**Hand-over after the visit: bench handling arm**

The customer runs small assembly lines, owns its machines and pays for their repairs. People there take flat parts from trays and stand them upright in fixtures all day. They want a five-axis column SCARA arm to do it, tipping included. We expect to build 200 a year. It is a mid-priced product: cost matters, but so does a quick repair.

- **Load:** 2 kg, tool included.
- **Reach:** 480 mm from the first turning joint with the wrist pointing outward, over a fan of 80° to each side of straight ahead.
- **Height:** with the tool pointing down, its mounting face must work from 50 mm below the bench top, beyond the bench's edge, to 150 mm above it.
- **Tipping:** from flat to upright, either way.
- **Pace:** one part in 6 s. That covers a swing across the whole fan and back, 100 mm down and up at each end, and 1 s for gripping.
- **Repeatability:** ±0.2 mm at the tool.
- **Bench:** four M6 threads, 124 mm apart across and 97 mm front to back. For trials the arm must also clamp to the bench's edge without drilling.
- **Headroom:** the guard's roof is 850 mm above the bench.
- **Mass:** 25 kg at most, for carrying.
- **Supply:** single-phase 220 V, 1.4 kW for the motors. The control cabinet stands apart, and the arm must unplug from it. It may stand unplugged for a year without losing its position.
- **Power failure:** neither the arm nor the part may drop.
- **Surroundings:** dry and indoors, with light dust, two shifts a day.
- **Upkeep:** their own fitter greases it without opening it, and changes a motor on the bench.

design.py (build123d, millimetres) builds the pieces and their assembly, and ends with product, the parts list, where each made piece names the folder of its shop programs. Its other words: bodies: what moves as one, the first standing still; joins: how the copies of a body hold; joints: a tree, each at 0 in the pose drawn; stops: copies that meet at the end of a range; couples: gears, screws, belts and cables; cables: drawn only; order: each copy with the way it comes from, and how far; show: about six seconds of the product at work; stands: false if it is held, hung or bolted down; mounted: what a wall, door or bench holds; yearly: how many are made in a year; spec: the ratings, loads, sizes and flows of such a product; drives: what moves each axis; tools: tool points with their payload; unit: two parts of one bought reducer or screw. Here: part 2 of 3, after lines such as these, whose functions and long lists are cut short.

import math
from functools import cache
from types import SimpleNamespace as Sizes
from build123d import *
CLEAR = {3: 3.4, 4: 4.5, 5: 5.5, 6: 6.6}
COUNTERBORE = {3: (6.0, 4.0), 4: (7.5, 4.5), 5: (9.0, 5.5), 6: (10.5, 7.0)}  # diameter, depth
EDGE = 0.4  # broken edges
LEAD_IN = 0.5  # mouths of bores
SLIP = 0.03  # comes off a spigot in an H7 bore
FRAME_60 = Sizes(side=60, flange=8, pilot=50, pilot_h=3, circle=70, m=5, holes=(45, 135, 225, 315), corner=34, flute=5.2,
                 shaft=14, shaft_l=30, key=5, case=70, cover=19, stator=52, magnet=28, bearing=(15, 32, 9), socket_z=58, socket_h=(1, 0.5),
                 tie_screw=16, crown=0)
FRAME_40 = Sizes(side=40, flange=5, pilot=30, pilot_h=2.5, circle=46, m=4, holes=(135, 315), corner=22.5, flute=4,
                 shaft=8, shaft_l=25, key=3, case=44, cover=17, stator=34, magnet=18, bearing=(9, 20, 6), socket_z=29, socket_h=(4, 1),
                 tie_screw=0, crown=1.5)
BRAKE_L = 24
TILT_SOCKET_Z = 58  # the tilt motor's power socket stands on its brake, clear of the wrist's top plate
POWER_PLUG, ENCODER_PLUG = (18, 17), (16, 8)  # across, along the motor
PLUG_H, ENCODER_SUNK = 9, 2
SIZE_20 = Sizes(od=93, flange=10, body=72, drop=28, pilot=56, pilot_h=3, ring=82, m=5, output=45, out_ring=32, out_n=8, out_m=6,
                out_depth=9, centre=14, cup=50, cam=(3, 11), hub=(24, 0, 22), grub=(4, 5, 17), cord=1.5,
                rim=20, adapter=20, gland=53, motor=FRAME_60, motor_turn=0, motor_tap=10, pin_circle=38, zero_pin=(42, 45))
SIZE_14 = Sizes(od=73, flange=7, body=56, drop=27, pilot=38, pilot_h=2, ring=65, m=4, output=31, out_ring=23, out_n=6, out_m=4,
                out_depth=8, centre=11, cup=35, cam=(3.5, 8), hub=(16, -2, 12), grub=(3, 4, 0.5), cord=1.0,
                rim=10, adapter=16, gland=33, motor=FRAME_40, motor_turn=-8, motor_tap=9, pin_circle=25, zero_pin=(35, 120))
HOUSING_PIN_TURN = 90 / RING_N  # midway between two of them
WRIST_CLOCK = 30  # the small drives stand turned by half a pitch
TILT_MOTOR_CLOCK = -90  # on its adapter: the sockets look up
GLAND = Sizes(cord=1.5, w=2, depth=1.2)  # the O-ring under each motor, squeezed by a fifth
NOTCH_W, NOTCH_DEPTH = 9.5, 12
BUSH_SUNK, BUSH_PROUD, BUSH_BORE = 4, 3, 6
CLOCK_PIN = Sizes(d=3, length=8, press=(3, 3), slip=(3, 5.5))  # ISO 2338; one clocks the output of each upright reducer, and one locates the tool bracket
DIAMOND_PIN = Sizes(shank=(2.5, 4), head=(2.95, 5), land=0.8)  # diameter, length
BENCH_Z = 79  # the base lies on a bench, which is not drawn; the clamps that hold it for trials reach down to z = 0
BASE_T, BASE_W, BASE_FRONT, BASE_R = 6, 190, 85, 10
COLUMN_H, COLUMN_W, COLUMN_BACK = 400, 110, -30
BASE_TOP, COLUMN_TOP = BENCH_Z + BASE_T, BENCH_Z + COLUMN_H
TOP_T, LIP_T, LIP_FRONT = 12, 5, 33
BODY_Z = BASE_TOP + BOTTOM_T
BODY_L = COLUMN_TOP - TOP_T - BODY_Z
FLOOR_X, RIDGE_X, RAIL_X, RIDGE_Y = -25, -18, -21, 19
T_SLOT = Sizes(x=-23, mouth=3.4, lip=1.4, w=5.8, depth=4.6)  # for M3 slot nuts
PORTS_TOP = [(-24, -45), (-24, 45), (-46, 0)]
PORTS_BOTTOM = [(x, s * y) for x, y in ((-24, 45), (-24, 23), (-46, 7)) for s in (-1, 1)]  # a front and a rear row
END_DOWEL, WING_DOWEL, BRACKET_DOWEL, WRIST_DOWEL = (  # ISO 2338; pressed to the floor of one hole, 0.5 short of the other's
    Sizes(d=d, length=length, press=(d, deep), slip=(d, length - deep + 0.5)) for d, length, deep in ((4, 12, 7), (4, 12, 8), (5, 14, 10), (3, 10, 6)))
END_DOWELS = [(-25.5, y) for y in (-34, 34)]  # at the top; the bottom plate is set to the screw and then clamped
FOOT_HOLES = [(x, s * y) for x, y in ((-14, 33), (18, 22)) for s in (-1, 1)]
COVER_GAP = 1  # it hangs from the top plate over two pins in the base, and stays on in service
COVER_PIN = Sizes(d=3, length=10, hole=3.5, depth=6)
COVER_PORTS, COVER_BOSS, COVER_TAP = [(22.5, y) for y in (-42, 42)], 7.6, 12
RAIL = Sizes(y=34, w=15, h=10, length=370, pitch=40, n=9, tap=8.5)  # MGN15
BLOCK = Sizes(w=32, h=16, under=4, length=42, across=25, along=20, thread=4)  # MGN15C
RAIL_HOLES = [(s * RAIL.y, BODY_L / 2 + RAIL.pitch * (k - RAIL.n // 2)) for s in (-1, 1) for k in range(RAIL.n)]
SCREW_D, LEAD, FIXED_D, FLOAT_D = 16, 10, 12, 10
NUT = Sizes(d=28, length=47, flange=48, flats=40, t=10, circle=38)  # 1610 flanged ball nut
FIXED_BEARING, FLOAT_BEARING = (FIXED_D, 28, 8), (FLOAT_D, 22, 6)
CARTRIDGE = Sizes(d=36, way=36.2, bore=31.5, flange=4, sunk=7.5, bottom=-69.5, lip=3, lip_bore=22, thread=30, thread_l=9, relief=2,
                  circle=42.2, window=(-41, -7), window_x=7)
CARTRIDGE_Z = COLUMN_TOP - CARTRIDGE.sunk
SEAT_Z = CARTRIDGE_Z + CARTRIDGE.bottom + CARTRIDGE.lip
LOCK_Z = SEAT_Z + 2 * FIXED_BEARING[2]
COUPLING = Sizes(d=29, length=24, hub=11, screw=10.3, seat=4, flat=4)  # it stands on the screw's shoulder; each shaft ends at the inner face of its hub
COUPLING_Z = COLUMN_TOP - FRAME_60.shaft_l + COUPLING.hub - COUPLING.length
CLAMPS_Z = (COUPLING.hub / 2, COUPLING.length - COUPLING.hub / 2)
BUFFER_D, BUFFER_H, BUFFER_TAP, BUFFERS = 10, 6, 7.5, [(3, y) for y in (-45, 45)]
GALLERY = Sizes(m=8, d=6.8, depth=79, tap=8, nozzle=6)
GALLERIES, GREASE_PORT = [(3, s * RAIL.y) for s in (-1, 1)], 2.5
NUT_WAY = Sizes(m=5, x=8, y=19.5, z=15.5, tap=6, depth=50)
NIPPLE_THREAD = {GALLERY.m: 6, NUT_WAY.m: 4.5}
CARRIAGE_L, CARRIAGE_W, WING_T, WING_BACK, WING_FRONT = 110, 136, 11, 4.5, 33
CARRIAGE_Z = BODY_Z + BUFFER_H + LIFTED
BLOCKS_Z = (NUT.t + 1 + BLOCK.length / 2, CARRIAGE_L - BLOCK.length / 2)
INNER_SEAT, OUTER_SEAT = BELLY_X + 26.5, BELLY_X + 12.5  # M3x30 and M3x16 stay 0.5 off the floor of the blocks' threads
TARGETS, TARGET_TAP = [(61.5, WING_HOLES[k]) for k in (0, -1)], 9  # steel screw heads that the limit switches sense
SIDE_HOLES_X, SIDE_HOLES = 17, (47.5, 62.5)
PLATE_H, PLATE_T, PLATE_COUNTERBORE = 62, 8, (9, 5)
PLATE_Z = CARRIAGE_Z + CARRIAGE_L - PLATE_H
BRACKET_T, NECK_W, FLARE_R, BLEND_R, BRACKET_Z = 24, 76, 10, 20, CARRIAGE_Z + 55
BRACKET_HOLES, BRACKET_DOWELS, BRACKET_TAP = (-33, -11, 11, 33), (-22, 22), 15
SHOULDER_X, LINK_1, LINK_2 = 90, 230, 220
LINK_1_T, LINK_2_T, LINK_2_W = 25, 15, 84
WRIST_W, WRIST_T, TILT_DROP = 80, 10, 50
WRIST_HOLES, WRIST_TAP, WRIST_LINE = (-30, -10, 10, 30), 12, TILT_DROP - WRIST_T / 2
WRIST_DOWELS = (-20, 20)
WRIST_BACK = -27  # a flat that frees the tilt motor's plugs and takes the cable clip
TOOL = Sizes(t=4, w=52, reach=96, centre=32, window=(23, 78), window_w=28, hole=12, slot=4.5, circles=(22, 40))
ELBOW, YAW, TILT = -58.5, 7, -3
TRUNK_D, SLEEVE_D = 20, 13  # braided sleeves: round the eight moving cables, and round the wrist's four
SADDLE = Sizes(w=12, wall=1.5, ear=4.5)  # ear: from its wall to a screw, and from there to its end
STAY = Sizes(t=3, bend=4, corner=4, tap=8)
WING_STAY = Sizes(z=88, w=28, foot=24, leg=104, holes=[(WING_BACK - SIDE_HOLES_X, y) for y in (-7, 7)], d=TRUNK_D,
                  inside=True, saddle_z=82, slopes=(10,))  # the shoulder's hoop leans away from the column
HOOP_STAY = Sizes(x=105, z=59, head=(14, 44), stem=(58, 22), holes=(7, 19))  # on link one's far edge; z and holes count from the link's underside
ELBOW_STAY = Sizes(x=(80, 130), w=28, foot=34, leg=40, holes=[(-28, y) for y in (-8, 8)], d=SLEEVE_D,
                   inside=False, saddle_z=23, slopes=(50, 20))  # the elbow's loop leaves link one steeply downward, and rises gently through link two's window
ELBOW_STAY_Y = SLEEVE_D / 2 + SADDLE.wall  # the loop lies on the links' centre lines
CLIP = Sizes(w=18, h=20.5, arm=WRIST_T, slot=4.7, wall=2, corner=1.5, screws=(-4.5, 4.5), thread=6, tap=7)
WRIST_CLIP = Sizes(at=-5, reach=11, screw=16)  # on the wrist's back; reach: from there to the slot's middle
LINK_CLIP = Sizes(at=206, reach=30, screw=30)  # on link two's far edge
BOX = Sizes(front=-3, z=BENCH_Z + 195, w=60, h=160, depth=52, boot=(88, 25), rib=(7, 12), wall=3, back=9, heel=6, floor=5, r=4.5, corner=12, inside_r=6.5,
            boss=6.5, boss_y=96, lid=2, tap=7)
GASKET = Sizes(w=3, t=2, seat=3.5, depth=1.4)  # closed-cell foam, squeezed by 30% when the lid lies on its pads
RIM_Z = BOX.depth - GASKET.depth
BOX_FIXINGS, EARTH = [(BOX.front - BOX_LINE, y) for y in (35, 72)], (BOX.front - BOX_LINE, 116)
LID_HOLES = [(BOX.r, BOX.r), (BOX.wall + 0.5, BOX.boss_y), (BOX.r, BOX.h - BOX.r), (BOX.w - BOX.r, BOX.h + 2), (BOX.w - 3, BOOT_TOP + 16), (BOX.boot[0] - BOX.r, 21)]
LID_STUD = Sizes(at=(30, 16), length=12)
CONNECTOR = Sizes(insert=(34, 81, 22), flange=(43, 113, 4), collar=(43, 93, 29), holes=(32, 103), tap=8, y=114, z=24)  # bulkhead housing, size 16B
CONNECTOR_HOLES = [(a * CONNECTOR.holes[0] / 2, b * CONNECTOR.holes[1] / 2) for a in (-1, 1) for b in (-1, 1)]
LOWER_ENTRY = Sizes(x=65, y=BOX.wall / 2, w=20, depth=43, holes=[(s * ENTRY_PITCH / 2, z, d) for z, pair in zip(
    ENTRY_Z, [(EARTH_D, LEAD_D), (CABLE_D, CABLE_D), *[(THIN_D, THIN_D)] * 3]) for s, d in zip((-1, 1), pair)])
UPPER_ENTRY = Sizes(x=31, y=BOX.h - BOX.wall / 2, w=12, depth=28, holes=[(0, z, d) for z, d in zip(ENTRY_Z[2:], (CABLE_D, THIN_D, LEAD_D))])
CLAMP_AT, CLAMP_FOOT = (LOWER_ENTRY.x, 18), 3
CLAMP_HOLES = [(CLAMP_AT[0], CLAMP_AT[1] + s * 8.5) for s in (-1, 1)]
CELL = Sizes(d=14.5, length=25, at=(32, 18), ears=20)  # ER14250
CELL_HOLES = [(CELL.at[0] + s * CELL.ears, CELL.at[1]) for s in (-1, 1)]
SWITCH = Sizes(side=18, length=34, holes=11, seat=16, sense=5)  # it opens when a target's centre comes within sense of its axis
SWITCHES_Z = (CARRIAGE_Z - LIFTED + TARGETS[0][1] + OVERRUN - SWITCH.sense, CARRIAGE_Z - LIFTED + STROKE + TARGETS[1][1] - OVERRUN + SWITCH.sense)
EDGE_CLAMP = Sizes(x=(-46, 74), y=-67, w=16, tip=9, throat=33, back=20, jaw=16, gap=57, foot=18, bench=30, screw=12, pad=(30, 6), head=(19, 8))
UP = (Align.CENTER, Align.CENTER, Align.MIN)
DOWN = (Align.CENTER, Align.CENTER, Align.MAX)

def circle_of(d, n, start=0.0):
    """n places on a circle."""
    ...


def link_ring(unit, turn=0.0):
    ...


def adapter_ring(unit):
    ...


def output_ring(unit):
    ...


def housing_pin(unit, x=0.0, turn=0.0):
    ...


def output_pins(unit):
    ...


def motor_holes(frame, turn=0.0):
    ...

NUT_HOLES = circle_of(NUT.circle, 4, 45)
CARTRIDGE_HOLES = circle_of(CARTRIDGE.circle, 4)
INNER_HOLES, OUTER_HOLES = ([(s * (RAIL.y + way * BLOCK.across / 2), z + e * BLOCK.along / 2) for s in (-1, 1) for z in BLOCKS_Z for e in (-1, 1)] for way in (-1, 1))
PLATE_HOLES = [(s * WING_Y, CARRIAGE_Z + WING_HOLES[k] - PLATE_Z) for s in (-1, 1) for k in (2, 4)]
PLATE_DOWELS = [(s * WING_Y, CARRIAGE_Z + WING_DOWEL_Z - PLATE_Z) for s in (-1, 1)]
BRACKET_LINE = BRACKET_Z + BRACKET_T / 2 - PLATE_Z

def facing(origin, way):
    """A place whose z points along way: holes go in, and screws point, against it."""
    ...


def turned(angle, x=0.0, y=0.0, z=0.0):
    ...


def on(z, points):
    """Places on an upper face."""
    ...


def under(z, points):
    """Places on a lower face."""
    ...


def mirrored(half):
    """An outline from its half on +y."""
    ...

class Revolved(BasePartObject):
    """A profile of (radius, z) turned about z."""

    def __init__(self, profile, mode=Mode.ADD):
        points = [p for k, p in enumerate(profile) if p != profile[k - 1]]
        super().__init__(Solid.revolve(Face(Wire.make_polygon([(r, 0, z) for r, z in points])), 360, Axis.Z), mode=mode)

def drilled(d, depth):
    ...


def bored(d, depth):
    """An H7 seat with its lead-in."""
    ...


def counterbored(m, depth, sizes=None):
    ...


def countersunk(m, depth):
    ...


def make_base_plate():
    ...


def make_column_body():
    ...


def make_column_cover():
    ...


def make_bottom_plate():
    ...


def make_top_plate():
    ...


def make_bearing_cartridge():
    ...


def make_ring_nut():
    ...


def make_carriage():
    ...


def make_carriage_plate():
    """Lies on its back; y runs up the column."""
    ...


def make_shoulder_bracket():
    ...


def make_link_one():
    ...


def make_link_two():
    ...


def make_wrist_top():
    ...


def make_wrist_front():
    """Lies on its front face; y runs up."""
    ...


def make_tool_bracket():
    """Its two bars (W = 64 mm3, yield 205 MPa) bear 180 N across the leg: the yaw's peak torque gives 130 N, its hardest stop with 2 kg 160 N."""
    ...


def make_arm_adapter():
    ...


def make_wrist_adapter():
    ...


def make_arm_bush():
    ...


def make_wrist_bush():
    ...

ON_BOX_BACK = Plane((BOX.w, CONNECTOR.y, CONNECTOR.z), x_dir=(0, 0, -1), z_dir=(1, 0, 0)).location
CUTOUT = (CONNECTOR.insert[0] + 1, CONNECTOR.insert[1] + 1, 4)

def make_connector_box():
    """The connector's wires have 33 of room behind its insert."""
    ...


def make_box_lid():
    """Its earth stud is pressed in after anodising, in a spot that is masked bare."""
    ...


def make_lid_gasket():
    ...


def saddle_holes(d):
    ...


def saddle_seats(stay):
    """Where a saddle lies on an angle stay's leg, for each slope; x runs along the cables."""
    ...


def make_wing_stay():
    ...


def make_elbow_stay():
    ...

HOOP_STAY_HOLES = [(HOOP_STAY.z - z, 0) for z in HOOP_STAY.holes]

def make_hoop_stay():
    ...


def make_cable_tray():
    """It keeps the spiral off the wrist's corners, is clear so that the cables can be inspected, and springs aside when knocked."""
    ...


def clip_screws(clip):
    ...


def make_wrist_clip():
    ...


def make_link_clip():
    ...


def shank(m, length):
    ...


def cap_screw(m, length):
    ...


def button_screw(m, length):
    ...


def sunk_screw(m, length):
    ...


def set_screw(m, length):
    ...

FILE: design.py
@cache
def dowel(d, length):
    with BuildPart() as pin:
        Cylinder(d / 2, length, align=UP)
        chamfer(pin.edges().filter_by(GeomType.CIRCLE), d / 10)
    return pin.part


@cache
def make_diamond_pin():
    """A round shank below z = 0, and a wider head that is relieved along x and bears on two lands."""
    (shank_d, shank_l), (head_d, head_l), land = DIAMOND_PIN.shank, DIAMOND_PIN.head, DIAMOND_PIN.land
    waist, r, crest = shank_d / 2, head_d / 2, math.sqrt(head_d ** 2 - land ** 2) / 2
    with BuildPart() as pin:
        Revolved([(0, 0), (r, 0), (r, head_l - LEAD_IN), (r - LEAD_IN, head_l), (0, head_l)])
        with BuildSketch():
            with PolarLocations(0, 2):
                Polygon((waist, 0), *reversed(mirrored([(land / 2, crest), (r, crest)])), align=None)
        extrude(amount=head_l, mode=Mode.SUBTRACT)
        Revolved([(0, -shank_l), (waist - EDGE, -shank_l), (waist, EDGE - shank_l), (waist, 0), (0, 0)])
    return pin.part


def make_stud():
    with BuildPart() as stud:
        Revolved([(0, 0), (2, 0), *((r, -z) for r, z in reversed(shank(4, LID_STUD.length)))])
    return stud.part


@cache
def hex_nut(m, across, h):
    with BuildPart() as nut:
        with BuildSketch():
            RegularPolygon(across / 2, 6, major_radius=False)
            Circle(m / 2, mode=Mode.SUBTRACT)
        extrude(amount=h)
    return nut.part


@cache
def ring(inside, outside, h):
    with BuildPart() as part:
        Revolved([(inside / 2, 0), (outside / 2, 0), (outside / 2, h), (inside / 2, h)])
    return part.part


def race(bearing):
    """Where a bearing's two rings part."""
    return bearing[0] + 0.32 * (bearing[1] - bearing[0])


@cache
def outer_ring(bearing):
    """With the balls and their cage"""
    r, h = bearing[1] / 2, bearing[2]
    with BuildPart() as part:
        Revolved([(race(bearing) / 2, 0), (r - 0.3, 0), (r, 0.3), (r, h - 0.3), (r - 0.3, h), (race(bearing) / 2, h)])
    return part.part


def inner_ring(bearing):
    return ring(bearing[0], race(bearing), bearing[2])


def make_e_clip():
    with BuildPart() as clip:
        with BuildSketch():
            Circle(8)
            Circle(4, mode=Mode.SUBTRACT)
            Rectangle(16, 7, align=(Align.MIN, Align.CENTER), mode=Mode.SUBTRACT)
        extrude(amount=1)
    return clip.part


@cache
def o_ring(bore, cord):
    with BuildPart() as seal:
        Torus((bore + cord) / 2, cord / 2)
    return seal.part


# ---------------------------------------------------------------- bought: servo motors; the shaft points to -z, the sockets to -x
def motor_section(frame):
    with BuildSketch() as section:
        RectangleRounded(frame.side, frame.side, 1.5)
        for angle in frame.holes:
            with PolarLocations(frame.corner, 1, angle):
                Rectangle(frame.side, frame.side, align=(Align.MIN, Align.CENTER), mode=Mode.SUBTRACT)
        with Locations(motor_holes(frame)):
            Circle(frame.flute, mode=Mode.SUBTRACT)
    return section.sketch


def socket_nose(plug, z, x, grip=0.0):
    """The nose that a plug grips; one corner is cut off as its key."""
    a, b = plug[0] / 2 - 2 - grip, plug[1] / 2 - 1.5 - grip
    with BuildPart(mode=Mode.PRIVATE) as nose:
        with BuildSketch(Plane((x, 0, z), x_dir=(0, -1, 0), z_dir=(-1, 0, 0))):
            Polygon((-a, -b), (a, -b), (a, b - 2), (a - 2, b), (-a, b), align=None)
        extrude(amount=4)
    return nose.part


def motor_socket(frame, plug, z, h):
    with Locations((-frame.side / 2 - h, 0, z)):
        Box(h + 2, plug[0], plug[1], align=(Align.MIN, Align.CENTER, Align.CENTER))
    add(socket_nose(plug, z, -frame.side / 2 - h))


def motor_case(frame, brake=0, socket_z=None):
    top, pilot, (journal, seat, width) = frame.case + brake, (frame.pilot - SLIP) / 2, frame.bearing
    with BuildPart() as case:
        with BuildSketch():
            RectangleRounded(frame.side, frame.side, frame.side / 20)
            with Locations(motor_holes(frame)):
                Circle(CLEAR[frame.m] / 2, mode=Mode.SUBTRACT)
        extrude(amount=frame.flange)
        extrude(motor_section(frame), top)
        Revolved([(0, 0), (pilot, 0), (pilot, 0.5 - frame.pilot_h), (pilot - 0.5, -frame.pilot_h), (0, -frame.pilot_h)])
        with BuildSketch(Plane.XY.offset(top - 3.5)):  # the seam of the rear shield
            Rectangle(frame.side, frame.side)
            Rectangle(frame.side - 1, frame.side - 1, mode=Mode.SUBTRACT)
        extrude(amount=0.6, mode=Mode.SUBTRACT)
        motor_socket(frame, POWER_PLUG, socket_z or frame.socket_z, frame.socket_h[0])
        bore, lip = frame.stator / 2, journal / 2 + 0.1
        Revolved([(0, -frame.pilot_h), (lip, -frame.pilot_h), (lip, 0), (seat / 2, 0), (seat / 2, width), (bore, width), (bore, top - width - 1),
                  (seat / 2, top - width - 1), (seat / 2, top - 1), (lip + 2, top - 1), (lip + 2, top), (0, top)], Mode.SUBTRACT)
    return case.part


def motor_stator(frame):
    """The laminated stack with its end windings."""
    r, gap, a, b = frame.stator / 2, frame.magnet / 2 + 0.5, frame.bearing[2] + 2, frame.case - frame.bearing[2] - 3
    with BuildPart() as stator:
        Revolved([(gap + 2, a), (r - 2, a), (r - 2, a + 4), (r, a + 4), (r, b - 4), (r - 2, b - 4), (r - 2, b), (gap + 2, b), (gap + 2, b - 4), (gap, b - 4), (gap, a + 4), (gap + 2, a + 4)])
    return stator.part


def motor_rotor(frame, brake=0):
    """Keyed shaft, magnets, and the encoder's disc."""
    top, r, j, a, b = frame.case + brake, frame.shaft / 2, frame.bearing[0] / 2, frame.bearing[2] + 6, frame.case - frame.bearing[2] - 7
    with BuildPart() as rotor:
        Revolved([(0, -frame.shaft_l), (r - 0.5, -frame.shaft_l), (r, 0.5 - frame.shaft_l), (r, -frame.pilot_h), (j, -frame.pilot_h), (j, a), (frame.magnet / 2, a),
                  (frame.magnet / 2, b), (j, b), (j, top + 3), (frame.magnet / 2, top + 3), (frame.magnet / 2, top + 4.5), (0, top + 4.5)])
        with Locations((0, 0, 2 - frame.shaft_l)):
            Box(r + 0.4 * frame.key, frame.key, frame.shaft_l / 2, align=(Align.MIN, Align.CENTER, Align.MIN))
    return rotor.part


def motor_brake(frame):
    """Coil body and spring plate of the holding brake."""
    r, j = frame.stator / 2, frame.bearing[0] / 2 + 0.2
    with BuildPart() as brake:
        Revolved([(j, 0), (r - 2, 0), (r - 2, 4), (r - 5, 4), (r - 5, 6), (r, 6), (r, BRAKE_L - 3), (j, BRAKE_L - 3)])
    return brake.part


def encoder_board(frame):
    r = frame.stator / 2 - 1
    with BuildPart() as board:
        Cylinder(r, 1.6, align=UP)
        with PolarLocations(r - 2.5, 3):
            Cylinder(1.5, 6, align=DOWN)
        with Locations((0, 0, 1.6)):
            with GridLocations(r * 0.7, r * 0.7, 2, 2):
                Box(r / 2, r / 2, 1.2, align=UP)
    return board.part


def encoder_cover(frame):
    edge = frame.side / 2 - 2.2
    with BuildPart() as cover:
        extrude(motor_section(frame), frame.cover)
        Cylinder(frame.stator / 2, frame.cover - 5, align=UP, mode=Mode.SUBTRACT)
        screws = [(a * (frame.corner * math.sqrt(2) - frame.side / 2 - 3.5), b * edge) for a in (-1, 1) for b in (-1, 1)]
        with Locations(on(frame.cover, screws)):  # its four screws lie in notches
            Box(4.4, 4.6, 3.5, align=DOWN, mode=Mode.SUBTRACT)
        with Locations(on(frame.cover - 3.5, screws)):
            Cylinder(1.7, 2, align=UP)
        if frame.tie_screw:  # the rear shield's screws show through a notch in each side
            with Locations([turned(90 * k) * Pos(-frame.tie_screw, 1.5 - frame.side / 2, 1) for k in range(4)]):
                Box(6, 5, 6, align=UP, mode=Mode.SUBTRACT)
                with Locations((0, 0.5, 0)):
                    Cylinder(1.9, 3, align=UP)
        if frame.crown:  # the half over the socket stands higher
            with Locations((0, 0, frame.cover)):
                Box(frame.side, frame.side, frame.crown, align=(Align.MIN, Align.CENTER, Align.MAX), mode=Mode.SUBTRACT)
        motor_socket(frame, ENCODER_PLUG, frame.cover - ENCODER_SUNK, frame.socket_h[1])
    return cover.part


@cache
def motor_plug(plug):
    """Its cable leaves toward +y."""
    with BuildPart() as shell:
        Box(PLUG_H, plug[0], plug[1], align=(Align.MAX, Align.CENTER, Align.CENTER))
        chamfer(shell.edges().filter_by(Axis.Y).group_by(Axis.X)[0], 1.5)
        add(socket_nose(plug, 0, 0, 0.02), mode=Mode.SUBTRACT)
    return shell.part


# ---------------------------------------------------------------- bought: strain-wave reducers
ROLLER, ROLLER_Z, SEAL_H, CUP_Z = 3, -18, 4, -13.5


def roller_circle(unit):
    return unit.output / 2 + 3.5


def reducer_housing(unit):
    """Flange, and the split outer ring of the crossed-roller bearing."""
    r, bore, end, seat, seam = (unit.body - SLIP) / 2, roller_circle(unit) + 0.5, 1 - unit.drop, unit.body / 2 - 4, ROLLER_Z
    with BuildPart() as housing:
        Revolved([(bore, end), (r - 0.5, end), (r, end + 0.5), (r, seam - 0.3), (r - 0.3, seam), (r, seam + 0.3), (r, 0), (unit.od / 2 - 0.3, 0), (unit.od / 2, 0.3),
                  (unit.od / 2, unit.flange - 0.3), (unit.od / 2 - 0.3, unit.flange), (seat, unit.flange), (seat, -2), (bore, -2),
                  (bore, ROLLER_Z + ROLLER - 0.5), (bore + ROLLER - 0.5, ROLLER_Z), (bore, ROLLER_Z - ROLLER + 0.5)])
        with Locations(on(unit.flange, link_ring(unit))):
            drilled(CLEAR[unit.m], unit.flange)
        with Locations(on(unit.flange, adapter_ring(unit))):
            drilled(unit.m, unit.flange)
        with Locations(under(0, housing_pin(unit))):
            drilled(*CLOCK_PIN.slip)
        with Locations(under(end, circle_of(r + bore, 8))):  # the screws that close the bearing
            Revolved([(2.7, 0), (3.1, 0), (3.1, -3), (2.7, -3)], Mode.SUBTRACT)
            drilled(2.6, 2)
        with Locations(turned(-15) * facing((r, 0, seam + 4), (1, 0, 0))):  # the grease plug
            Revolved([(2.3, 0), (2.8, 0), (2.8, -1.5), (2.3, -1.5)], Mode.SUBTRACT)
            drilled(2.2, 1.5)
    return housing.part


def circular_spline(unit):
    bore, seat, pilot, top = unit.cup / 2 + 0.1, unit.body / 2 - 4, (unit.pilot - SLIP) / 2, unit.flange + unit.pilot_h
    with BuildPart() as spline:
        Revolved([(bore + 1, -2), (seat, -2), (seat, unit.flange), (pilot, unit.flange), (pilot, top - 0.3), (pilot - 0.3, top), (bore, top), (bore, 1), (bore + 1, 1)])
    return spline.part


def crossed_rollers(unit):
    r = roller_circle(unit)
    with BuildPart() as rollers:
        Revolved([(r - ROLLER, ROLLER_Z), (r, ROLLER_Z - ROLLER), (r + ROLLER, ROLLER_Z), (r, ROLLER_Z + ROLLER)])
    return rollers.part


def output_flange(unit):
    """The inner ring of the crossed-roller bearing."""
    r, face, race_r, shoulder = unit.output / 2, -unit.drop, roller_circle(unit) - 0.5, SEAL_H + 1.5 - unit.drop
    with BuildPart() as flange:
        Revolved([(0, face), (r - 0.3, face), (r, face + 0.3), (r, shoulder), (race_r, shoulder), (race_r, ROLLER_Z - ROLLER + 0.5),
                  (race_r - ROLLER + 0.5, ROLLER_Z), (race_r, ROLLER_Z + ROLLER - 0.5), (race_r, CUP_Z), (0, CUP_Z)])
        with Locations(under(face, [(0, 0)])):
            bored(unit.centre, BUSH_PROUD + 0.3)
            drilled(unit.centre - 3, unit.out_depth)
        with Locations(under(face, output_ring(unit))):
            drilled(unit.out_m, unit.out_depth)
        with Locations(under(face, output_pins(unit))):
            drilled(*CLOCK_PIN.slip)
    return flange.part


def flexspline(unit):
    """Round and without its teeth"""
    r, top = unit.cup / 2, unit.cam[1] + 0.5
    with BuildPart() as cup:
        Revolved([(0, CUP_Z), (0.6 * r, CUP_Z), (0.6 * r, CUP_Z + 1.5), (r - 1, CUP_Z + 1.5), (r, CUP_Z + 2.5), (r, top), (r - 0.6, top),
                  (r - 0.6, CUP_Z + 2.8), (r - 1.3, CUP_Z + 2.1), (0.6 * r, CUP_Z + 2.1), (0.6 * r, CUP_Z + 3.5), (0, CUP_Z + 3.5)])
    return cup.part


def keyway(frame, z, length):
    with Locations((0, 0, z)):
        Box(frame.shaft / 2 + 0.4 * frame.key + 0.3, frame.key, length, align=(Align.MIN, Align.CENTER, Align.MIN), mode=Mode.SUBTRACT)


def grub_places(unit):
    return [Location((0, 0, 0), (0, 0, a)) * facing((unit.hub[0] / 2, 0, unit.grub[2]), (1, 0, 0)) for a in (120, 240)]


def wave_generator(unit):
    """Cam, flexible bearing and keyed hub."""
    r, (low, high), hub, foot, top = unit.cup / 2 - 0.7, unit.cam, unit.hub[0] / 2, *unit.hub[1:]
    bore = unit.motor.shaft / 2
    with BuildPart() as cam:
        Revolved([(bore, foot), (hub, foot), (hub, low), (r - 3.5, low), (r - 3.5, low + 1), (r - 1, low + 1), (r - 1, low), (r - 0.3, low), (r, low + 0.3), (r, high),
                  (r - 1, high), (r - 1, high - 1), (r - 3.5, high - 1), (r - 3.5, high), (hub, high), (hub, top), (bore + 0.5, top), (bore, top - 0.5)])
        keyway(unit.motor, foot, top - foot)
        with Locations(grub_places(unit)):
            drilled(unit.grub[0], hub - 1)
    return cam.part


# ---------------------------------------------------------------- bought: the slide's parts
def make_rail():
    """Lies on x = 0, about the body's own z."""
    with BuildPart() as rail:
        with BuildSketch(Plane.XY.offset((BODY_L - RAIL.length) / 2)):
            Rectangle(RAIL.h, RAIL.w, align=(Align.MIN, Align.CENTER))
            with Locations([(RAIL.h - 3, s * RAIL.w / 2) for s in (-1, 1)]):
                Circle(1.5, mode=Mode.SUBTRACT)
        extrude(amount=RAIL.length)
        with Locations([facing((RAIL.h, 0, z), (1, 0, 0)) for _, z in RAIL_HOLES[:RAIL.n]]):
            counterbored(3, RAIL.h, (6, 4.5))
    return rail.part


BLOCK_THREADS = [(a * BLOCK.across / 2, b * BLOCK.along / 2) for a in (-1, 1) for b in (-1, 1)]


def make_guide_block():
    with BuildPart() as block:
        with BuildSketch():
            with Locations((BLOCK.under, 0)):
                Rectangle(BLOCK.h - BLOCK.under, BLOCK.w, align=(Align.MIN, Align.CENTER))
            Rectangle(RAIL.h + 0.05, RAIL.w + 0.06, align=(Align.MIN, Align.CENTER), mode=Mode.SUBTRACT)
            with Locations([(RAIL.h - 3, s * RAIL.w / 2) for s in (-1, 1)]):
                Circle(1.47)
        extrude(amount=BLOCK.length / 2, both=True)
        with Locations([facing((BLOCK.h, y, z), (1, 0, 0)) for y, z in BLOCK_THREADS]):
            drilled(3, BLOCK.thread)
        with Locations(facing((BLOCK.h, 0, 0), (1, 0, 0))):  # its grease port
            drilled(GREASE_PORT, BLOCK.h - RAIL.h)
    return block.part


FLOAT_Z = BODY_Z - FLOAT_BEARING[2]
SCREW_TOP = COUPLING_Z + COUPLING.hub


def make_ball_screw():
    """Right-handed; the ball track is not drawn"""
    r, low, high = SCREW_D / 2, FLOAT_D / 2, FIXED_D / 2
    with BuildPart() as screw:
        Revolved([(0, FLOAT_Z - 2.5), (low - 0.5, FLOAT_Z - 2.5), (low, FLOAT_Z - 2), (low, FLOAT_Z - 1.05), (4, FLOAT_Z - 1.05), (4, FLOAT_Z), (low, FLOAT_Z), (low, BODY_Z),
                  (r - 1.5, BODY_Z), (r, BODY_Z + 1.5), (r, SEAT_Z), (high, SEAT_Z), (high, COUPLING_Z - 0.3), (high - 0.3, COUPLING_Z), (low, COUPLING_Z),
                  (low, SCREW_TOP - 0.5), (low - 0.5, SCREW_TOP), (0, SCREW_TOP)])
        with Locations((0, -COUPLING.flat, COUPLING_Z)):  # the flat that drives the coupling
            Box(FLOAT_D, FLOAT_D, COUPLING.hub, align=(Align.CENTER, Align.MAX, Align.MIN), mode=Mode.SUBTRACT)
    return screw.part


def make_ball_nut():
    r = (NUT.d - SLIP) / 2
    with BuildPart() as nut:
        with BuildSketch():
            Circle(NUT.flange / 2)
            Rectangle(NUT.flats, NUT.flange, mode=Mode.INTERSECT)
            with Locations(NUT_HOLES + circle_of(NUT.circle, 2, 90)):
                Circle(CLEAR[5] / 2, mode=Mode.SUBTRACT)
        extrude(amount=NUT.t)
        Revolved([(0, 0), (r, 0), (r, NUT.length - 0.5), (r - 0.5, NUT.length), (0, NUT.length)])
        Cylinder(SCREW_D / 2 + 0.03, NUT.length, align=UP, mode=Mode.SUBTRACT)
        with Locations((NUT_WAY.x, NUT_WAY.y, NUT.t)):  # its grease port, and the way in to the balls
            drilled(GREASE_PORT, NUT.t / 2)
        with Locations(facing((NUT_WAY.x, NUT_WAY.y, NUT.t / 2), (NUT_WAY.x, NUT_WAY.y, 0)) * Pos(0, 0, 1.5)):
            drilled(GREASE_PORT - 0.5, NUT.flange / 2)
    return nut.part


CLAMP_SCREWS = [facing((-COUPLING.seat, COUPLING.screw, z), (-1, 0, 0)) for z in CLAMPS_Z]


def make_coupling():
    """Two slit clamping hubs, one with a D bore and one with a keyway, and the pack of steel discs between them."""
    r, h, hub = COUPLING.d / 2, COUPLING.length, COUPLING.hub
    with BuildPart() as coupling:
        Revolved([(FLOAT_D / 2, 0), (r, 0), (r, hub), (r - 1, hub), (r - 1, h - hub), (r, h - hub), (r, h), (FRAME_60.shaft / 2, h),
                  (FRAME_60.shaft / 2, hub), (FLOAT_D / 2, hub)])
        with Locations((0, -COUPLING.flat, 0)):
            Box(FLOAT_D, FLOAT_D / 2, hub, align=(Align.CENTER, Align.MAX, Align.MIN))
        keyway(FRAME_60, h - hub, hub)
        for z in CLAMPS_Z:
            with Locations((0, 0, z)):
                Box(1, r, hub, align=(Align.CENTER, Align.MIN, Align.CENTER), mode=Mode.SUBTRACT)
        with Locations(CLAMP_SCREWS):
            Cylinder(3, r, align=UP, mode=Mode.SUBTRACT)
            drilled(CLEAR[3], COUPLING.seat)
            drilled(3, 2 * r)
    return coupling.part


@cache
def grease_nipple(m):
    """Cup type, for a needle nozzle; its ball and spring are left out"""
    with BuildPart() as nipple:
        with BuildSketch():
            RegularPolygon((m + 1) / 2, 6, major_radius=False)
        extrude(amount=3)
        Cylinder(m / 2, NIPPLE_THREAD[m], align=DOWN)
        Revolved([(0, 3), (m / 2 - 0.5, 3), (0.6, 1.5), (0.6, -NIPPLE_THREAD[m]), (0, -NIPPLE_THREAD[m])], Mode.SUBTRACT)
    return nipple.part


def make_buffer():
    with BuildPart() as buffer:
        Revolved([(0, -6), (2, -6), (2, 0), (BUFFER_D / 2, 0), (BUFFER_D / 2, BUFFER_H - 2), (BUFFER_D / 2 - 2, BUFFER_H), (0, BUFFER_H)])
    return buffer.part


# ---------------------------------------------------------------- bought: electrics
SWITCH_NOSE = WING_BACK - 1.5 - T_SLOT.x
SWITCH_HOLES = [(0, s * SWITCH.holes / 2) for s in (-1, 1)]


def make_limit_switch():
    """Stands on the column's side; its sensing face looks along x at the back of the carriage's wing, 1.5 away."""
    with BuildPart() as switch:
        with Locations((SWITCH_NOSE, 0, 0)):
            Box(SWITCH.length, SWITCH.side, SWITCH.side, align=(Align.MAX, Align.CENTER, Align.MIN))
        chamfer(switch.edges().group_by(Axis.X)[-1], 1)
        with Locations(on(SWITCH.side, SWITCH_HOLES)):
            counterbored(3, SWITCH.side, (6, SWITCH.side - SWITCH.seat))
    return switch.part


def make_slot_nut():
    with BuildPart() as nut:
        Box(T_SLOT.w - 0.8, SWITCH.side, 2.6, align=DOWN)
        with Locations(SWITCH_HOLES):
            drilled(3, 2.6)
    return nut.part


@cache
def cable_saddle(d):
    """The sleeve runs along x. The steel strap and its rubber liner, which squeezes the sleeve by 1, are drawn as one"""
    r = d / 2 + SADDLE.wall
    with BuildPart() as saddle:
        with BuildSketch():
            RectangleRounded(SADDLE.w, 2 * r + 4 * SADDLE.ear, 3)
            with Locations(saddle_holes(d)):
                Circle(CLEAR[4] / 2, mode=Mode.SUBTRACT)
        extrude(amount=SADDLE.wall)
        with BuildSketch(Plane.YZ):
            Rectangle(2 * r, r, align=(Align.CENTER, Align.MIN))
            with Locations((0, r)):
                Circle(r)
        extrude(amount=SADDLE.w / 2, both=True)
        with Locations(facing((SADDLE.w / 2, 0, r), (1, 0, 0))):
            drilled(d, SADDLE.w)
    return saddle.part


def entry_holes(holes):
    for x, z, d in holes:
        with Locations(facing((x, 2 * BOX.wall, z), (0, 1, 0))):
            drilled(d, 4 * BOX.wall)


def grommet(entry):
    """Slides into a notch of the box, under the lid's gasket. It has a hole for each cable and no more; they are moulded 0.5 smaller, and drawn as stretched."""
    with BuildPart() as part:
        with Locations((0, 0, RIM_Z)):
            Box(entry.w, BOX.wall, entry.depth - GASKET.depth, align=DOWN)
            with Locations([(0, s * (BOX.wall / 2 + 1), 0) for s in (-1, 1)]):
                Box(entry.w + 2, 2, entry.depth, align=DOWN)
        entry_holes(entry.holes)
    return part.part

def make_screen_clamp():
    """Grips the eight moving cables, takes their pull, and earths their screens. Its comb and cap are drawn as one"""
    with BuildPart() as clamp:
        with Locations((0, 0, BOX.floor)):
            Box(12, 26, CLAMP_FOOT, align=UP)
            Box(LOWER_ENTRY.w - 2, 7, BOX.depth - BOX.floor - 1, align=UP)
        entry_holes(LOWER_ENTRY.holes)
        with Locations(on(BOX.floor + CLAMP_FOOT, [(0, y - CLAMP_AT[1]) for _, y in CLAMP_HOLES])):
            countersunk(4, CLAMP_FOOT)
    return clamp.part


EARTH_BAR = Sizes(w=8, length=68, h=8.5, ways=[*range(-30, -5, 5), *range(10, 35, 5)], hole=3.5)


def make_earth_bar():
    """Its clamping screws are left out"""
    b = EARTH_BAR
    with BuildPart() as bar:
        Box(b.w, b.length, b.h, align=UP)
        with Locations((0, 0, b.h)):
            drilled(CLEAR[4], b.h)
        with Locations([facing((b.w / 2, y, b.h / 2), (1, 0, 0)) for y in b.ways]):
            drilled(b.hole, b.w)
    return bar.part


CELL_Z = 2 + CELL.d / 2


def make_cell_holder():
    """The cell lies along x, between the sprung contacts of its two ends."""
    with BuildPart() as holder:
        Box(2 * CELL.ears + 7, CELL.d + 1.5, 2, align=UP)
        Box(CELL.length + 6, CELL.d + 1.5, CELL_Z + 4, align=UP)
        with Locations((0, 0, CELL_Z)):
            Cylinder(CELL.d / 2, CELL.length, rotation=(0, 90, 0), mode=Mode.SUBTRACT)
            Box(CELL.length, CELL.d + 2, CELL.d, align=UP, mode=Mode.SUBTRACT)
        with Locations(on(2, [(s * CELL.ears, 0) for s in (-1, 1)])):
            drilled(CLEAR[3], 2)
    return holder.part


def make_cell():
    with BuildPart() as cell:
        Revolved([(0, 0), (CELL.d / 2, 0), (CELL.d / 2, CELL.length - 1), (2.2, CELL.length - 1), (2.2, CELL.length), (0, CELL.length)])
    return cell.part


def make_connector():
    """Housing and insert as one, without the locking lever"""
    c = CONNECTOR
    with BuildPart() as connector:
        with BuildSketch():
            RectangleRounded(*c.insert[:2], CUTOUT[2])
        extrude(amount=-c.insert[2])
        with BuildSketch():
            RectangleRounded(*c.flange[:2], 3)
            with GridLocations(*c.holes, 2, 2):
                Circle(CLEAR[4] / 2, mode=Mode.SUBTRACT)
        extrude(amount=c.flange[2])
        with BuildSketch():
            RectangleRounded(*c.collar[:2], 4)
        extrude(amount=c.collar[2])
        with BuildSketch(Plane.XY.offset(c.collar[2])):
            RectangleRounded(c.insert[0], c.insert[1], 2)
            with Locations((c.insert[0] / 2 - 1, 10)):  # the key
                Rectangle(3, 3, mode=Mode.SUBTRACT)
            with GridLocations(4.6, 5.4, 6, 12):
                Rectangle(1.4, 1.4, mode=Mode.SUBTRACT)
        extrude(amount=-10, mode=Mode.SUBTRACT)
    return connector.part


def make_earth_lug():
    with BuildPart() as lug:
        with BuildSketch():
            Circle(4.5)
            Rectangle(4, 12, align=(Align.CENTER, Align.MAX))
            Circle(CLEAR[4] / 2, mode=Mode.SUBTRACT)
        extrude(amount=1)
        with Locations((0, -9.5, 0)):
            Box(4, 5, 4, align=UP)
    return lug.part


# ---------------------------------------------------------------- bought: the clamps that hold the base to the bench's edge
def make_edge_clamp():
    """Frame, screw and pad are drawn as one. z = 0 is the face of its upper jaw; x runs outward from its screw."""
    c, pad = EDGE_CLAMP, -BASE_T - EDGE_CLAMP.bench
    outer, low, head = c.throat + c.back, -c.gap - c.foot, c.head[1] - BASE_TOP
    with BuildPart() as clamp:
        with BuildSketch(Plane.XZ) as outline:
            Polygon((-c.tip, low), (outer, low), (outer, c.jaw), (-c.tip, c.jaw), (-c.tip, 0), (c.throat, 0), (c.throat, -c.gap), (-c.tip, -c.gap), align=None)
            fillet(outline.vertices(), 3)
        extrude(amount=c.w / 2, both=True)
        Revolved([(0, pad), (c.pad[0] / 2, pad), (c.pad[0] / 2, pad - c.pad[1]), (c.screw / 2, pad - c.pad[1]), (c.screw / 2, head), (0, head)])
        with BuildSketch(Plane.XY.offset(-BASE_TOP)):
            RegularPolygon(c.head[0] / 2, 6, major_radius=False)
        extrude(amount=c.head[1])
    return clamp.part


# ---------------------------------------------------------------- places
AT_BASE = Pos(0, 0, BENCH_Z)
AT_BODY = Pos(0, 0, BODY_Z)
AT_TOP = Pos(0, 0, COLUMN_TOP)
AT_CARRIAGE = Pos(0, 0, CARRIAGE_Z)
AT_PLATE = Plane((WING_FRONT, 0, PLATE_Z), x_dir=(0, 1, 0), z_dir=(1, 0, 0)).location
AT_BRACKET = Pos(SHOULDER_X, 0, BRACKET_Z)
J2 = AT_BRACKET * Pos(0, 0, BRACKET_T + SIZE_20.drop)  # each drive's seat
J3 = J2 * Pos(LINK_1, 0, 0)
AT_LINK_1 = J2 * Pos(0, 0, -LINK_1_T)
AT_LINK_2 = J3 * turned(ELBOW, z=-SIZE_20.drop - LINK_2_T)
J4 = AT_LINK_2 * turned(WRIST_CLOCK, LINK_2, 0, LINK_2_T)
AT_WRIST = AT_LINK_2 * turned(YAW, LINK_2, 0, LINK_2_T - SIZE_14.drop - WRIST_T)
AT_FRONT = AT_WRIST * Plane((WRIST_W / 2 + WRIST_T, 0, WRIST_T - TILT_DROP), x_dir=(0, -1, 0), z_dir=(-1, 0, 0)).location
J5 = AT_FRONT * turned(WRIST_CLOCK, z=WRIST_T)
AT_TOOL = AT_FRONT * turned(TILT, z=WRIST_T - SIZE_14.drop) * Rot(180, 0, 0)
ARM_DRIVES, WRIST_DRIVES = (J2, J3), (J4, J5)
ARM_OUTPUTS = (J2, J3 * turned(ELBOW))
WRIST_OUTPUTS = (J4 * turned(YAW - WRIST_CLOCK), J5 * turned(TILT - WRIST_CLOCK))
ARM_MOTORS, WRIST_MOTORS = ([j * turned(u.motor_turn, z=u.flange + u.adapter) for j in drives] for u, drives in ((SIZE_20, ARM_DRIVES), (SIZE_14, WRIST_DRIVES)))
WRIST_MOTORS[1] *= turned(TILT_MOTOR_CLOCK)
MOTORS = [(AT_TOP, FRAME_60, BRAKE_L), *((m, FRAME_60, 0) for m in ARM_MOTORS), (WRIST_MOTORS[0], FRAME_40, 0), (WRIST_MOTORS[1], FRAME_40, BRAKE_L)]
POWER_PLUGS = [m * Pos(-f.side / 2 - f.socket_h[0], 0, TILT_SOCKET_Z if m is WRIST_MOTORS[1] else f.socket_z) for m, f, _ in MOTORS]
ENCODER_PLUGS = [m * Pos(-f.side / 2 - f.socket_h[1], 0, f.case + brake + f.cover - ENCODER_SUNK) for m, f, brake in MOTORS]
AT_BOX = Plane((BOX.front, COLUMN_W / 2, BOX.z), x_dir=(-1, 0, 0), z_dir=(0, 1, 0)).location
AT_LID = AT_BOX * Pos(0, 0, BOX.depth)
AT_CONNECTOR = AT_BOX * ON_BOX_BACK
AT_CELL, AT_EARTH = AT_BOX * Pos(*CELL.at, BOX.floor), AT_BOX * Pos(*EARTH, BOX.floor)
AT_SWITCHES = [Plane((T_SLOT.x, COLUMN_W / 2, z), x_dir=(1, 0, 0), z_dir=(0, 1, 0)).location for z in SWITCHES_Z]
AT_STUD = AT_LID * under(BOX.lid, [LID_STUD.at])[0]
LID_EARTH = AT_STUD * turned(-90, z=BOX.lid)
WING_EARTH = Plane((SIDE_HOLES_X, CARRIAGE_W / 2, CARRIAGE_Z + SIDE_HOLES[0]), x_dir=(1, 0, 0), z_dir=(0, 1, 0)).location
AT_WING_STAY = Plane((WING_BACK, CARRIAGE_W / 2, CARRIAGE_Z + WING_STAY.z), x_dir=(-1, 0, 0), z_dir=(0, 1, 0)).location
AT_HOOP_STAY = AT_LINK_1 * Plane((HOOP_STAY.x, SIZE_20.od / 2, HOOP_STAY.z), x_dir=(0, 0, -1), z_dir=(0, 1, 0)).location
AT_ELBOW_STAYS = [AT_LINK_1 * Plane((ELBOW_STAY.x[0], -ELBOW_STAY_Y, 0), x_dir=(0, 1, 0), z_dir=(0, 0, -1)).location,
                  AT_LINK_2 * turned(-90, ELBOW_STAY.x[1], ELBOW_STAY_Y, LINK_2_T)]
STAYS = [(AT_WING_STAY, WING_STAY.holes), (AT_HOOP_STAY, HOOP_STAY_HOLES), *((at, ELBOW_STAY.holes) for at in AT_ELBOW_STAYS)]
LARGE_SADDLES = [AT_WING_STAY * saddle_seats(WING_STAY)[0], AT_HOOP_STAY * Pos(0, 0, STAY.t)]
SMALL_SADDLES = [at * seat for at, seat in zip(AT_ELBOW_STAYS, saddle_seats(ELBOW_STAY))]
SADDLES = [*((at, TRUNK_D) for at in LARGE_SADDLES), *((at, SLEEVE_D) for at in SMALL_SADDLES)]
AT_WRIST_CLIP = AT_WRIST * turned(90, WRIST_BACK, WRIST_CLIP.at)
AT_LINK_CLIP = AT_LINK_2 * Location((LINK_CLIP.at, LINK_2_W / 2, CLIP.arm), (0, 180, 0))
OUTPUT_PLATES = [(AT_BRACKET, SIZE_20, BRACKET_T), (AT_LINK_2, SIZE_20, LINK_2_T), (AT_WRIST, SIZE_14, WRIST_T)]
AT_EDGE_CLAMPS = [turned(-90, x, EDGE_CLAMP.y, BASE_TOP) for x in EDGE_CLAMP.x]


def copies(piece, places, frames=(Location(),)):
    return [frame * place * piece for frame in frames for place in places]


def motor_bearings(frame, brake=0):
    return [Pos(0, 0, 0), Pos(0, 0, frame.case + brake - frame.bearing[2] - 1)]


HERE = [Location()]

if __name__ == "__main__":
    A, W, F60, F40 = SIZE_20, SIZE_14, FRAME_60, FRAME_40
    YAW_MOTOR, TILT_MOTOR = WRIST_MOTORS
    assembly = Compound(children=[
        AT_BASE * make_base_plate(),  # Base plate-1
        Pos(0, 0, BASE_TOP) * make_bottom_plate(),  # Bottom plate-1
        AT_BODY * make_column_body(),  # Column body-1
        Pos(0, 0, BASE_TOP + COVER_GAP) * make_column_cover(),  # Column cover-1
        Pos(0, 0, COLUMN_TOP - TOP_T) * make_top_plate(),  # Top plate-1
        turned(180, z=CARTRIDGE_Z) * make_bearing_cartridge(),  # Bearing cartridge-1
        Pos(0, 0, LOCK_Z) * make_ring_nut(),  # Ring nut-1
        AT_CARRIAGE * make_carriage(),  # Carriage-1
        AT_PLATE * make_carriage_plate(),  # Carriage plate-1
        AT_BRACKET * make_shoulder_bracket(),  # Shoulder bracket-1
        AT_LINK_1 * make_link_one(),  # Link one-1
        AT_LINK_2 * make_link_two(),  # Link two-1
        AT_WRIST * make_wrist_top(),  # Wrist top-1
        AT_FRONT * make_wrist_front(),  # Wrist front-1
        AT_TOOL * make_tool_bracket(),  # Tool bracket-1
        *copies(make_arm_adapter(), [Pos(0, 0, A.flange)], ARM_DRIVES),  # Arm adapter
        *copies(make_wrist_adapter(), [Pos(0, 0, W.flange)], WRIST_DRIVES),  # Wrist adapter
        *copies(make_arm_bush(), [Pos(0, 0, -A.drop - BUSH_SUNK)], ARM_DRIVES),  # Arm bush
        J4 * Pos(0, 0, -W.drop - BUSH_SUNK) * make_wrist_bush(),  # Wrist bush-1
        AT_BOX * make_connector_box(),  # Connector box-1
        AT_LID * make_box_lid(),  # Box lid-1
        AT_BOX * Pos(0, 0, RIM_Z) * make_lid_gasket(),  # Lid gasket-1
        AT_WING_STAY * make_wing_stay(),  # Wing stay-1
        AT_HOOP_STAY * make_hoop_stay(),  # Hoop stay-1
        *copies(make_elbow_stay(), AT_ELBOW_STAYS),  # Elbow stay
        AT_WRIST * Pos(0, 0, WRIST_T) * make_cable_tray(),  # Cable tray-1
        AT_WRIST_CLIP * make_wrist_clip(),  # Wrist clip-1
        AT_LINK_CLIP * make_link_clip(),  # Link clip-1
        # the slide
        *copies(make_rail(), [Pos(RAIL_X, s * RAIL.y, BODY_Z) for s in (-1, 1)]),  # Rail
        *copies(make_guide_block(), [Pos(RAIL_X, s * RAIL.y, CARRIAGE_Z + z) for s in (-1, 1) for z in BLOCKS_Z]),  # Guide block
        Location() * make_ball_screw(),  # Ball screw-1
        AT_CARRIAGE * make_ball_nut(),  # Ball nut-1
        *copies(outer_ring(FIXED_BEARING), [Pos(0, 0, SEAT_Z + k * FIXED_BEARING[2]) for k in (0, 1)]),  # Thrust bearing outer
        *copies(inner_ring(FIXED_BEARING), [Pos(0, 0, SEAT_Z + k * FIXED_BEARING[2]) for k in (0, 1)]),  # Thrust bearing inner
        Pos(0, 0, FLOAT_Z) * outer_ring(FLOAT_BEARING),  # Foot bearing outer-1
        Pos(0, 0, FLOAT_Z) * inner_ring(FLOAT_BEARING),  # Foot bearing inner-1
        Pos(0, 0, FLOAT_Z - 1) * make_e_clip(),  # Foot clip-1
        Pos(0, 0, LOCK_Z) * hex_nut(FIXED_D, 18, 6),  # Lock nut-1
        Pos(0, 0, COUPLING_Z) * make_coupling(),  # Coupling-1
        *copies(make_buffer(), on(BODY_Z, BUFFERS) + under(BODY_Z + BODY_L, BUFFERS)),  # Buffer
        *copies(grease_nipple(GALLERY.m), on(CARRIAGE_L, GALLERIES), [AT_CARRIAGE]),  # Guide nipple
        AT_CARRIAGE * facing((NUT_WAY.x, CARRIAGE_W / 2, NUT_WAY.z), (0, 1, 0)) * grease_nipple(NUT_WAY.m),  # Nut nipple-1
        # the motors
        AT_TOP * motor_case(F60, BRAKE_L),  # Lift motor case-1
        AT_TOP * motor_stator(F60),  # Lift motor stator-1
        AT_TOP * motor_rotor(F60, BRAKE_L),  # Lift motor rotor-1
        *copies(ring(*F60.bearing), motor_bearings(F60, BRAKE_L), [AT_TOP]),  # Lift motor bearing
        AT_TOP * Pos(0, 0, F60.case - F60.bearing[2] + 2) * motor_brake(F60),  # Lift motor brake-1
        AT_TOP * Pos(0, 0, F60.case + BRAKE_L + 6) * encoder_board(F60),  # Lift motor encoder-1
        AT_TOP * Pos(0, 0, F60.case + BRAKE_L) * encoder_cover(F60),  # Lift motor cover-1
        *copies(motor_case(F60), HERE, ARM_MOTORS),  # Arm motor case
        *copies(motor_stator(F60), HERE, ARM_MOTORS),  # Arm motor stator
        *copies(motor_rotor(F60), HERE, ARM_MOTORS),  # Arm motor rotor
        *copies(ring(*F60.bearing), motor_bearings(F60), ARM_MOTORS),  # Arm motor bearing
        *copies(encoder_board(F60), [Pos(0, 0, F60.case + 6)], ARM_MOTORS),  # Arm motor encoder
        *copies(encoder_cover(F60), [Pos(0, 0, F60.case)], ARM_MOTORS),  # Arm motor cover
        YAW_MOTOR * motor_case(F40),  # Yaw motor case-1
        YAW_MOTOR * motor_stator(F40),  # Yaw motor stator-1
        YAW_MOTOR * motor_rotor(F40),  # Yaw motor rotor-1
        *copies(ring(*F40.bearing), motor_bearings(F40), [YAW_MOTOR]),  # Yaw motor bearing
        YAW_MOTOR * Pos(0, 0, F40.case + 6) * encoder_board(F40),  # Yaw motor encoder-1
        YAW_MOTOR * Pos(0, 0, F40.case) * encoder_cover(F40),  # Yaw motor cover-1
        TILT_MOTOR * motor_case(F40, BRAKE_L, TILT_SOCKET_Z),  # Tilt motor case-1
        TILT_MOTOR * motor_stator(F40),  # Tilt motor stator-1
        TILT_MOTOR * motor_rotor(F40, BRAKE_L),  # Tilt motor rotor-1
        *copies(ring(*F40.bearing), motor_bearings(F40, BRAKE_L), [TILT_MOTOR]),  # Tilt motor bearing
        TILT_MOTOR * Pos(0, 0, F40.case - F40.bearing[2] + 2) * motor_brake(F40),  # Tilt motor brake-1
        TILT_MOTOR * Pos(0, 0, F40.case + BRAKE_L + 6) * encoder_board(F40),  # Tilt motor encoder-1
        TILT_MOTOR * Pos(0, 0, F40.case + BRAKE_L) * encoder_cover(F40),  # Tilt motor cover-1
        # the reducers
        *copies(reducer_housing(A), ARM_DRIVES),  # Arm reducer housing
        *copies(circular_spline(A), ARM_DRIVES),  # Arm circular spline
        *copies(crossed_rollers(A), ARM_DRIVES),  # Arm crossed rollers
        *copies(ring(A.output, A.output + 8, SEAL_H), [Pos(0, 0, 1 - A.drop)], ARM_DRIVES),  # Arm lip seal
        *copies(output_flange(A), ARM_OUTPUTS),  # Arm output flange
        *copies(flexspline(A), ARM_OUTPUTS),  # Arm flexspline
        *copies(wave_generator(A), [Pos(0, 0, -A.flange - A.adapter)], ARM_MOTORS),  # Arm wave generator
        *copies(o_ring(A.pilot, A.cord), [Pos(0, 0, A.flange + 0.38 * A.cord)], ARM_DRIVES),  # Arm O-ring
        *copies(o_ring(A.gland, GLAND.cord), [Pos(0, 0, -GLAND.depth / 2)], ARM_MOTORS),  # Arm motor O-ring
        *copies(reducer_housing(W), WRIST_DRIVES),  # Wrist reducer housing
        *copies(circular_spline(W), WRIST_DRIVES),  # Wrist circular spline
        *copies(crossed_rollers(W), WRIST_DRIVES),  # Wrist crossed rollers
        *copies(ring(W.output, W.output + 8, SEAL_H), [Pos(0, 0, 1 - W.drop)], WRIST_DRIVES),  # Wrist lip seal
        *copies(output_flange(W), WRIST_OUTPUTS),  # Wrist output flange
        *copies(flexspline(W), WRIST_OUTPUTS),  # Wrist flexspline
        *copies(wave_generator(W), [Pos(0, 0, -W.flange - W.adapter)], WRIST_MOTORS),  # Wrist wave generator
        *copies(o_ring(W.pilot, W.cord), [Pos(0, 0, W.flange + 0.38 * W.cord)], WRIST_DRIVES),  # Wrist O-ring
        *copies(o_ring(W.gland, GLAND.cord), [Pos(0, 0, -GLAND.depth / 2)], WRIST_MOTORS),  # Wrist motor O-ring
        # the electrics
        *copies(motor_plug(POWER_PLUG), POWER_PLUGS),  # Power plug
        *copies(motor_plug(ENCODER_PLUG), ENCODER_PLUGS),  # Encoder plug
        *copies(make_limit_switch(), AT_SWITCHES),  # Limit switch
        *copies(make_slot_nut(), [Pos(0, 0, -T_SLOT.lip)], AT_SWITCHES),  # Slot nut
        *copies(cable_saddle(TRUNK_D), LARGE_SADDLES),  # Large saddle
        *copies(cable_saddle(SLEEVE_D), SMALL_SADDLES),  # Small saddle
        AT_BOX * Pos(LOWER_ENTRY.x, LOWER_ENTRY.y, 0) * grommet(LOWER_ENTRY),  # Lower grommet-1
        AT_BOX * Pos(UPPER_ENTRY.x, UPPER_ENTRY.y, 0) * grommet(UPPER_ENTRY),  # Upper grommet-1
        AT_BOX * Pos(*CLAMP_AT, 0) * make_screen_clamp(),  # Screen clamp-1
        AT_CONNECTOR * make_connector(),  # Base connector-1
        *copies(ring(4.3, 8, 0.5), [AT_EARTH, WING_EARTH, LID_EARTH]),  # Toothed washer
        AT_EARTH * Pos(0, 0, 0.5) * make_earth_bar(),  # Earth bar-1
        *copies(make_earth_lug(), [Pos(0, 0, 0.5)], [WING_EARTH, LID_EARTH]),  # Earth lug
        AT_STUD * make_stud(),  # Lid stud-1
        LID_EARTH * Pos(0, 0, 1.5) * hex_nut(4, 7, 3.2),  # Earth nut-1
        AT_CELL * make_cell_holder(),  # Cell holder-1
        AT_CELL * facing((-CELL.length / 2, 0, CELL_Z), (1, 0, 0)) * make_cell(),  # Encoder cell-1
        # the clamps for trials
        *copies(make_edge_clamp(), AT_EDGE_CLAMPS),  # Edge clamp
        # screws and dowels
        *copies(sunk_screw(6, 16), under(BENCH_Z, FOOT_HOLES)),  # Foot screw
        *copies(sunk_screw(4, 16), on(COLUMN_TOP, COVER_PORTS)),  # Cover screw
        *copies(dowel(COVER_PIN.d, COVER_PIN.length), on(BENCH_Z, COVER_PORTS)),  # Cover pin
        *copies(cap_screw(5, 16), under(BASE_TOP + COUNTERBORE[5][1], PORTS_BOTTOM)),  # Bottom plate screw
        *copies(cap_screw(5, 20), on(COLUMN_TOP - COUNTERBORE[5][1], PORTS_TOP)),  # Top plate screw
        *copies(dowel(END_DOWEL.d, END_DOWEL.length), on(BODY_L - END_DOWEL.press[1], END_DOWELS), [AT_BODY]),  # Column dowel
        *copies(cap_screw(3, 12), [facing((RAIL_X + RAIL.h - 4.5, y, z), (1, 0, 0)) for y, z in RAIL_HOLES], [AT_BODY]),  # Rail screw
        *copies(sunk_screw(3, 8), on(CARTRIDGE_Z + CARTRIDGE.flange, CARTRIDGE_HOLES)),  # Cartridge screw
        *copies(cap_screw(3, 12), CLAMP_SCREWS, [Pos(0, 0, COUPLING_Z)]),  # Clamp screw
        *copies(cap_screw(3, 30), [facing((INNER_SEAT, y, z), (1, 0, 0)) for y, z in INNER_HOLES], [AT_CARRIAGE]),  # Inner block screw
        *copies(cap_screw(3, 16), [facing((OUTER_SEAT, y, z), (1, 0, 0)) for y, z in OUTER_HOLES], [AT_CARRIAGE]),  # Outer block screw
        *copies(button_screw(5, 20), under(CARRIAGE_Z, NUT_HOLES)),  # Ball nut screw
        *copies(sunk_screw(5, 8), [facing((WING_BACK, y, z), (-1, 0, 0)) for y, z in TARGETS], [AT_CARRIAGE]),  # Target screw
        *copies(cap_screw(5, 12), on(PLATE_T - PLATE_COUNTERBORE[1], PLATE_HOLES), [AT_PLATE]),  # Wing screw
        *copies(dowel(WING_DOWEL.d, WING_DOWEL.length), on(-WING_DOWEL.press[1], PLATE_DOWELS), [AT_PLATE]),  # Wing dowel
        *copies(sunk_screw(6, 20), under(0, [(x, BRACKET_LINE) for x in BRACKET_HOLES]), [AT_PLATE]),  # Bracket screw
        *copies(dowel(BRACKET_DOWEL.d, BRACKET_DOWEL.length), under(PLATE_T + BRACKET_DOWEL.press[1], [(x, BRACKET_LINE) for x in BRACKET_DOWELS]), [AT_PLATE]),  # Bracket dowel
        *copies(cap_screw(5, 16), on(F60.flange, motor_holes(F60)), [AT_TOP, *ARM_MOTORS]),  # Large motor screw
        *copies(cap_screw(4, 12), on(F40.flange, motor_holes(F40)), WRIST_MOTORS),  # Small motor screw
        *copies(cap_screw(5, 16), on(A.flange + A.rim - NOTCH_DEPTH, adapter_ring(A)), ARM_DRIVES),  # Arm adapter screw
        *copies(cap_screw(4, 16), on(W.flange + W.rim, adapter_ring(W)), WRIST_DRIVES),  # Wrist adapter screw
        *copies(cap_screw(5, 40), under(COUNTERBORE[5][1] - LINK_1_T, link_ring(A)), ARM_DRIVES),  # Arm housing screw
        *copies(cap_screw(4, 25), under(COUNTERBORE[4][1] - LINK_2_T, link_ring(W)), [J4]),  # Yaw housing screw
        *copies(cap_screw(4, 20), under(COUNTERBORE[4][1] - WRIST_T, link_ring(W)), [J5]),  # Tilt housing screw
        *copies(cap_screw(6, 25), under(COUNTERBORE[6][1], output_ring(A)), [AT_BRACKET]),  # Shoulder output screw
        *copies(cap_screw(6, 16), under(COUNTERBORE[6][1], output_ring(A)), [AT_LINK_2]),  # Elbow output screw

        *copies(cap_screw(4, 12), under(COUNTERBORE[4][1], output_ring(W)), [AT_WRIST]),  # Yaw output screw
        *copies(cap_screw(4, 10), on(TOOL.t, output_ring(W)), [AT_TOOL]),  # Tool screw
        *copies(set_screw(*A.grub[:2]), [Pos(0, 0, -A.flange - A.adapter) * p for p in grub_places(A)], ARM_MOTORS),  # Arm set screw
        *copies(set_screw(*W.grub[:2]), [Pos(0, 0, -W.flange - W.adapter) * p for p in grub_places(W)], WRIST_MOTORS),  # Wrist set screw
        *copies(cap_screw(4, 16), under(COUNTERBORE[4][1], [(x, WRIST_LINE) for x in WRIST_HOLES]), [AT_FRONT]),  # Wrist screw
        *copies(dowel(WRIST_DOWEL.d, WRIST_DOWEL.length), under(WRIST_T + WRIST_DOWEL.press[1], [(x, WRIST_LINE) for x in WRIST_DOWELS]), [AT_FRONT]),  # Wrist dowel
        *copies(make_diamond_pin(), [at * turned(HOUSING_PIN_TURN, *housing_pin(u)[0]) for at, u in zip(ARM_DRIVES + WRIST_DRIVES, (A, A, W, W))]),  # Housing pin
        *copies(dowel(CLOCK_PIN.d, CLOCK_PIN.length), [at * on(t - CLOCK_PIN.press[1], output_pins(u))[0] for at, u, t in OUTPUT_PLATES]),  # Output pin
        AT_TOOL * under(TOOL.t, output_pins(W))[0] * dowel(CLOCK_PIN.d, CLOCK_PIN.length),  # Tool pin-1
        AT_TOOL * under(0, output_pins(W))[1] * make_diamond_pin(),  # Diamond pin-1
        *copies(button_screw(4, 10), [at * place for at, holes in STAYS for place in on(STAY.t, holes)]),  # Stay screw
        *copies(button_screw(4, 6), [at * place for at, d in SADDLES for place in on(SADDLE.wall, saddle_holes(d))]),  # Saddle screw
        *copies(cap_screw(3, WRIST_CLIP.screw), clip_screws(WRIST_CLIP), [AT_WRIST_CLIP]),  # Wrist clip screw
        *copies(cap_screw(3, LINK_CLIP.screw), clip_screws(LINK_CLIP), [AT_LINK_CLIP]),  # Link clip screw
        *copies(cap_screw(3, 20), on(SWITCH.seat, SWITCH_HOLES), AT_SWITCHES),  # Switch screw
        *copies(cap_screw(4, 16), on(BOX.floor, BOX_FIXINGS), [AT_BOX]),  # Box screw
        AT_EARTH * Pos(0, 0, 0.5 + EARTH_BAR.h) * cap_screw(4, 25),  # Earth screw-1
        WING_EARTH * Pos(0, 0, 1.5) * cap_screw(4, 10),  # Lug screw-1
        *copies(sunk_screw(4, 8), on(BOX.floor + CLAMP_FOOT, CLAMP_HOLES), [AT_BOX]),  # Screen clamp screw
        *copies(cap_screw(3, 6), on(BOX.floor + 2, CELL_HOLES), [AT_BOX]),  # Holder screw
        *copies(cap_screw(3, 8), on(BOX.lid, LID_HOLES), [AT_LID]),  # Lid screw
        *copies(cap_screw(4, 10), on(CONNECTOR.flange[2], CONNECTOR_HOLES), [AT_CONNECTOR]),  # Connector screw
    ])


def spot(place, x=0.0, y=0.0, z=0.0):
    return [round(v, 3) for v in (place * Pos(x, y, z)).position]


def way(place, x=0.0, y=0.0, z=1.0):
    return [round(v, 6) + 0.0 for v in (place * Pos(x, y, z)).position - place.position]


def of(name, first=1, last=None):
    """The copies of a piece, by their numbers."""
    return [f"{name}-{k}" for k in range(first, (last or first) + 1)]


def nth(name, k, each):
    """The k-th set of a piece that comes in sets of each."""
    return of(name, (k - 1) * each + 1, k * each)


def made(name, material="aluminium 6061-T6", finish="#cfcfd2 anodised aluminium", **more):
    return {name: {"folder": name.lower().replace(" ", "_"), "material": material, "finish": finish, **more}}
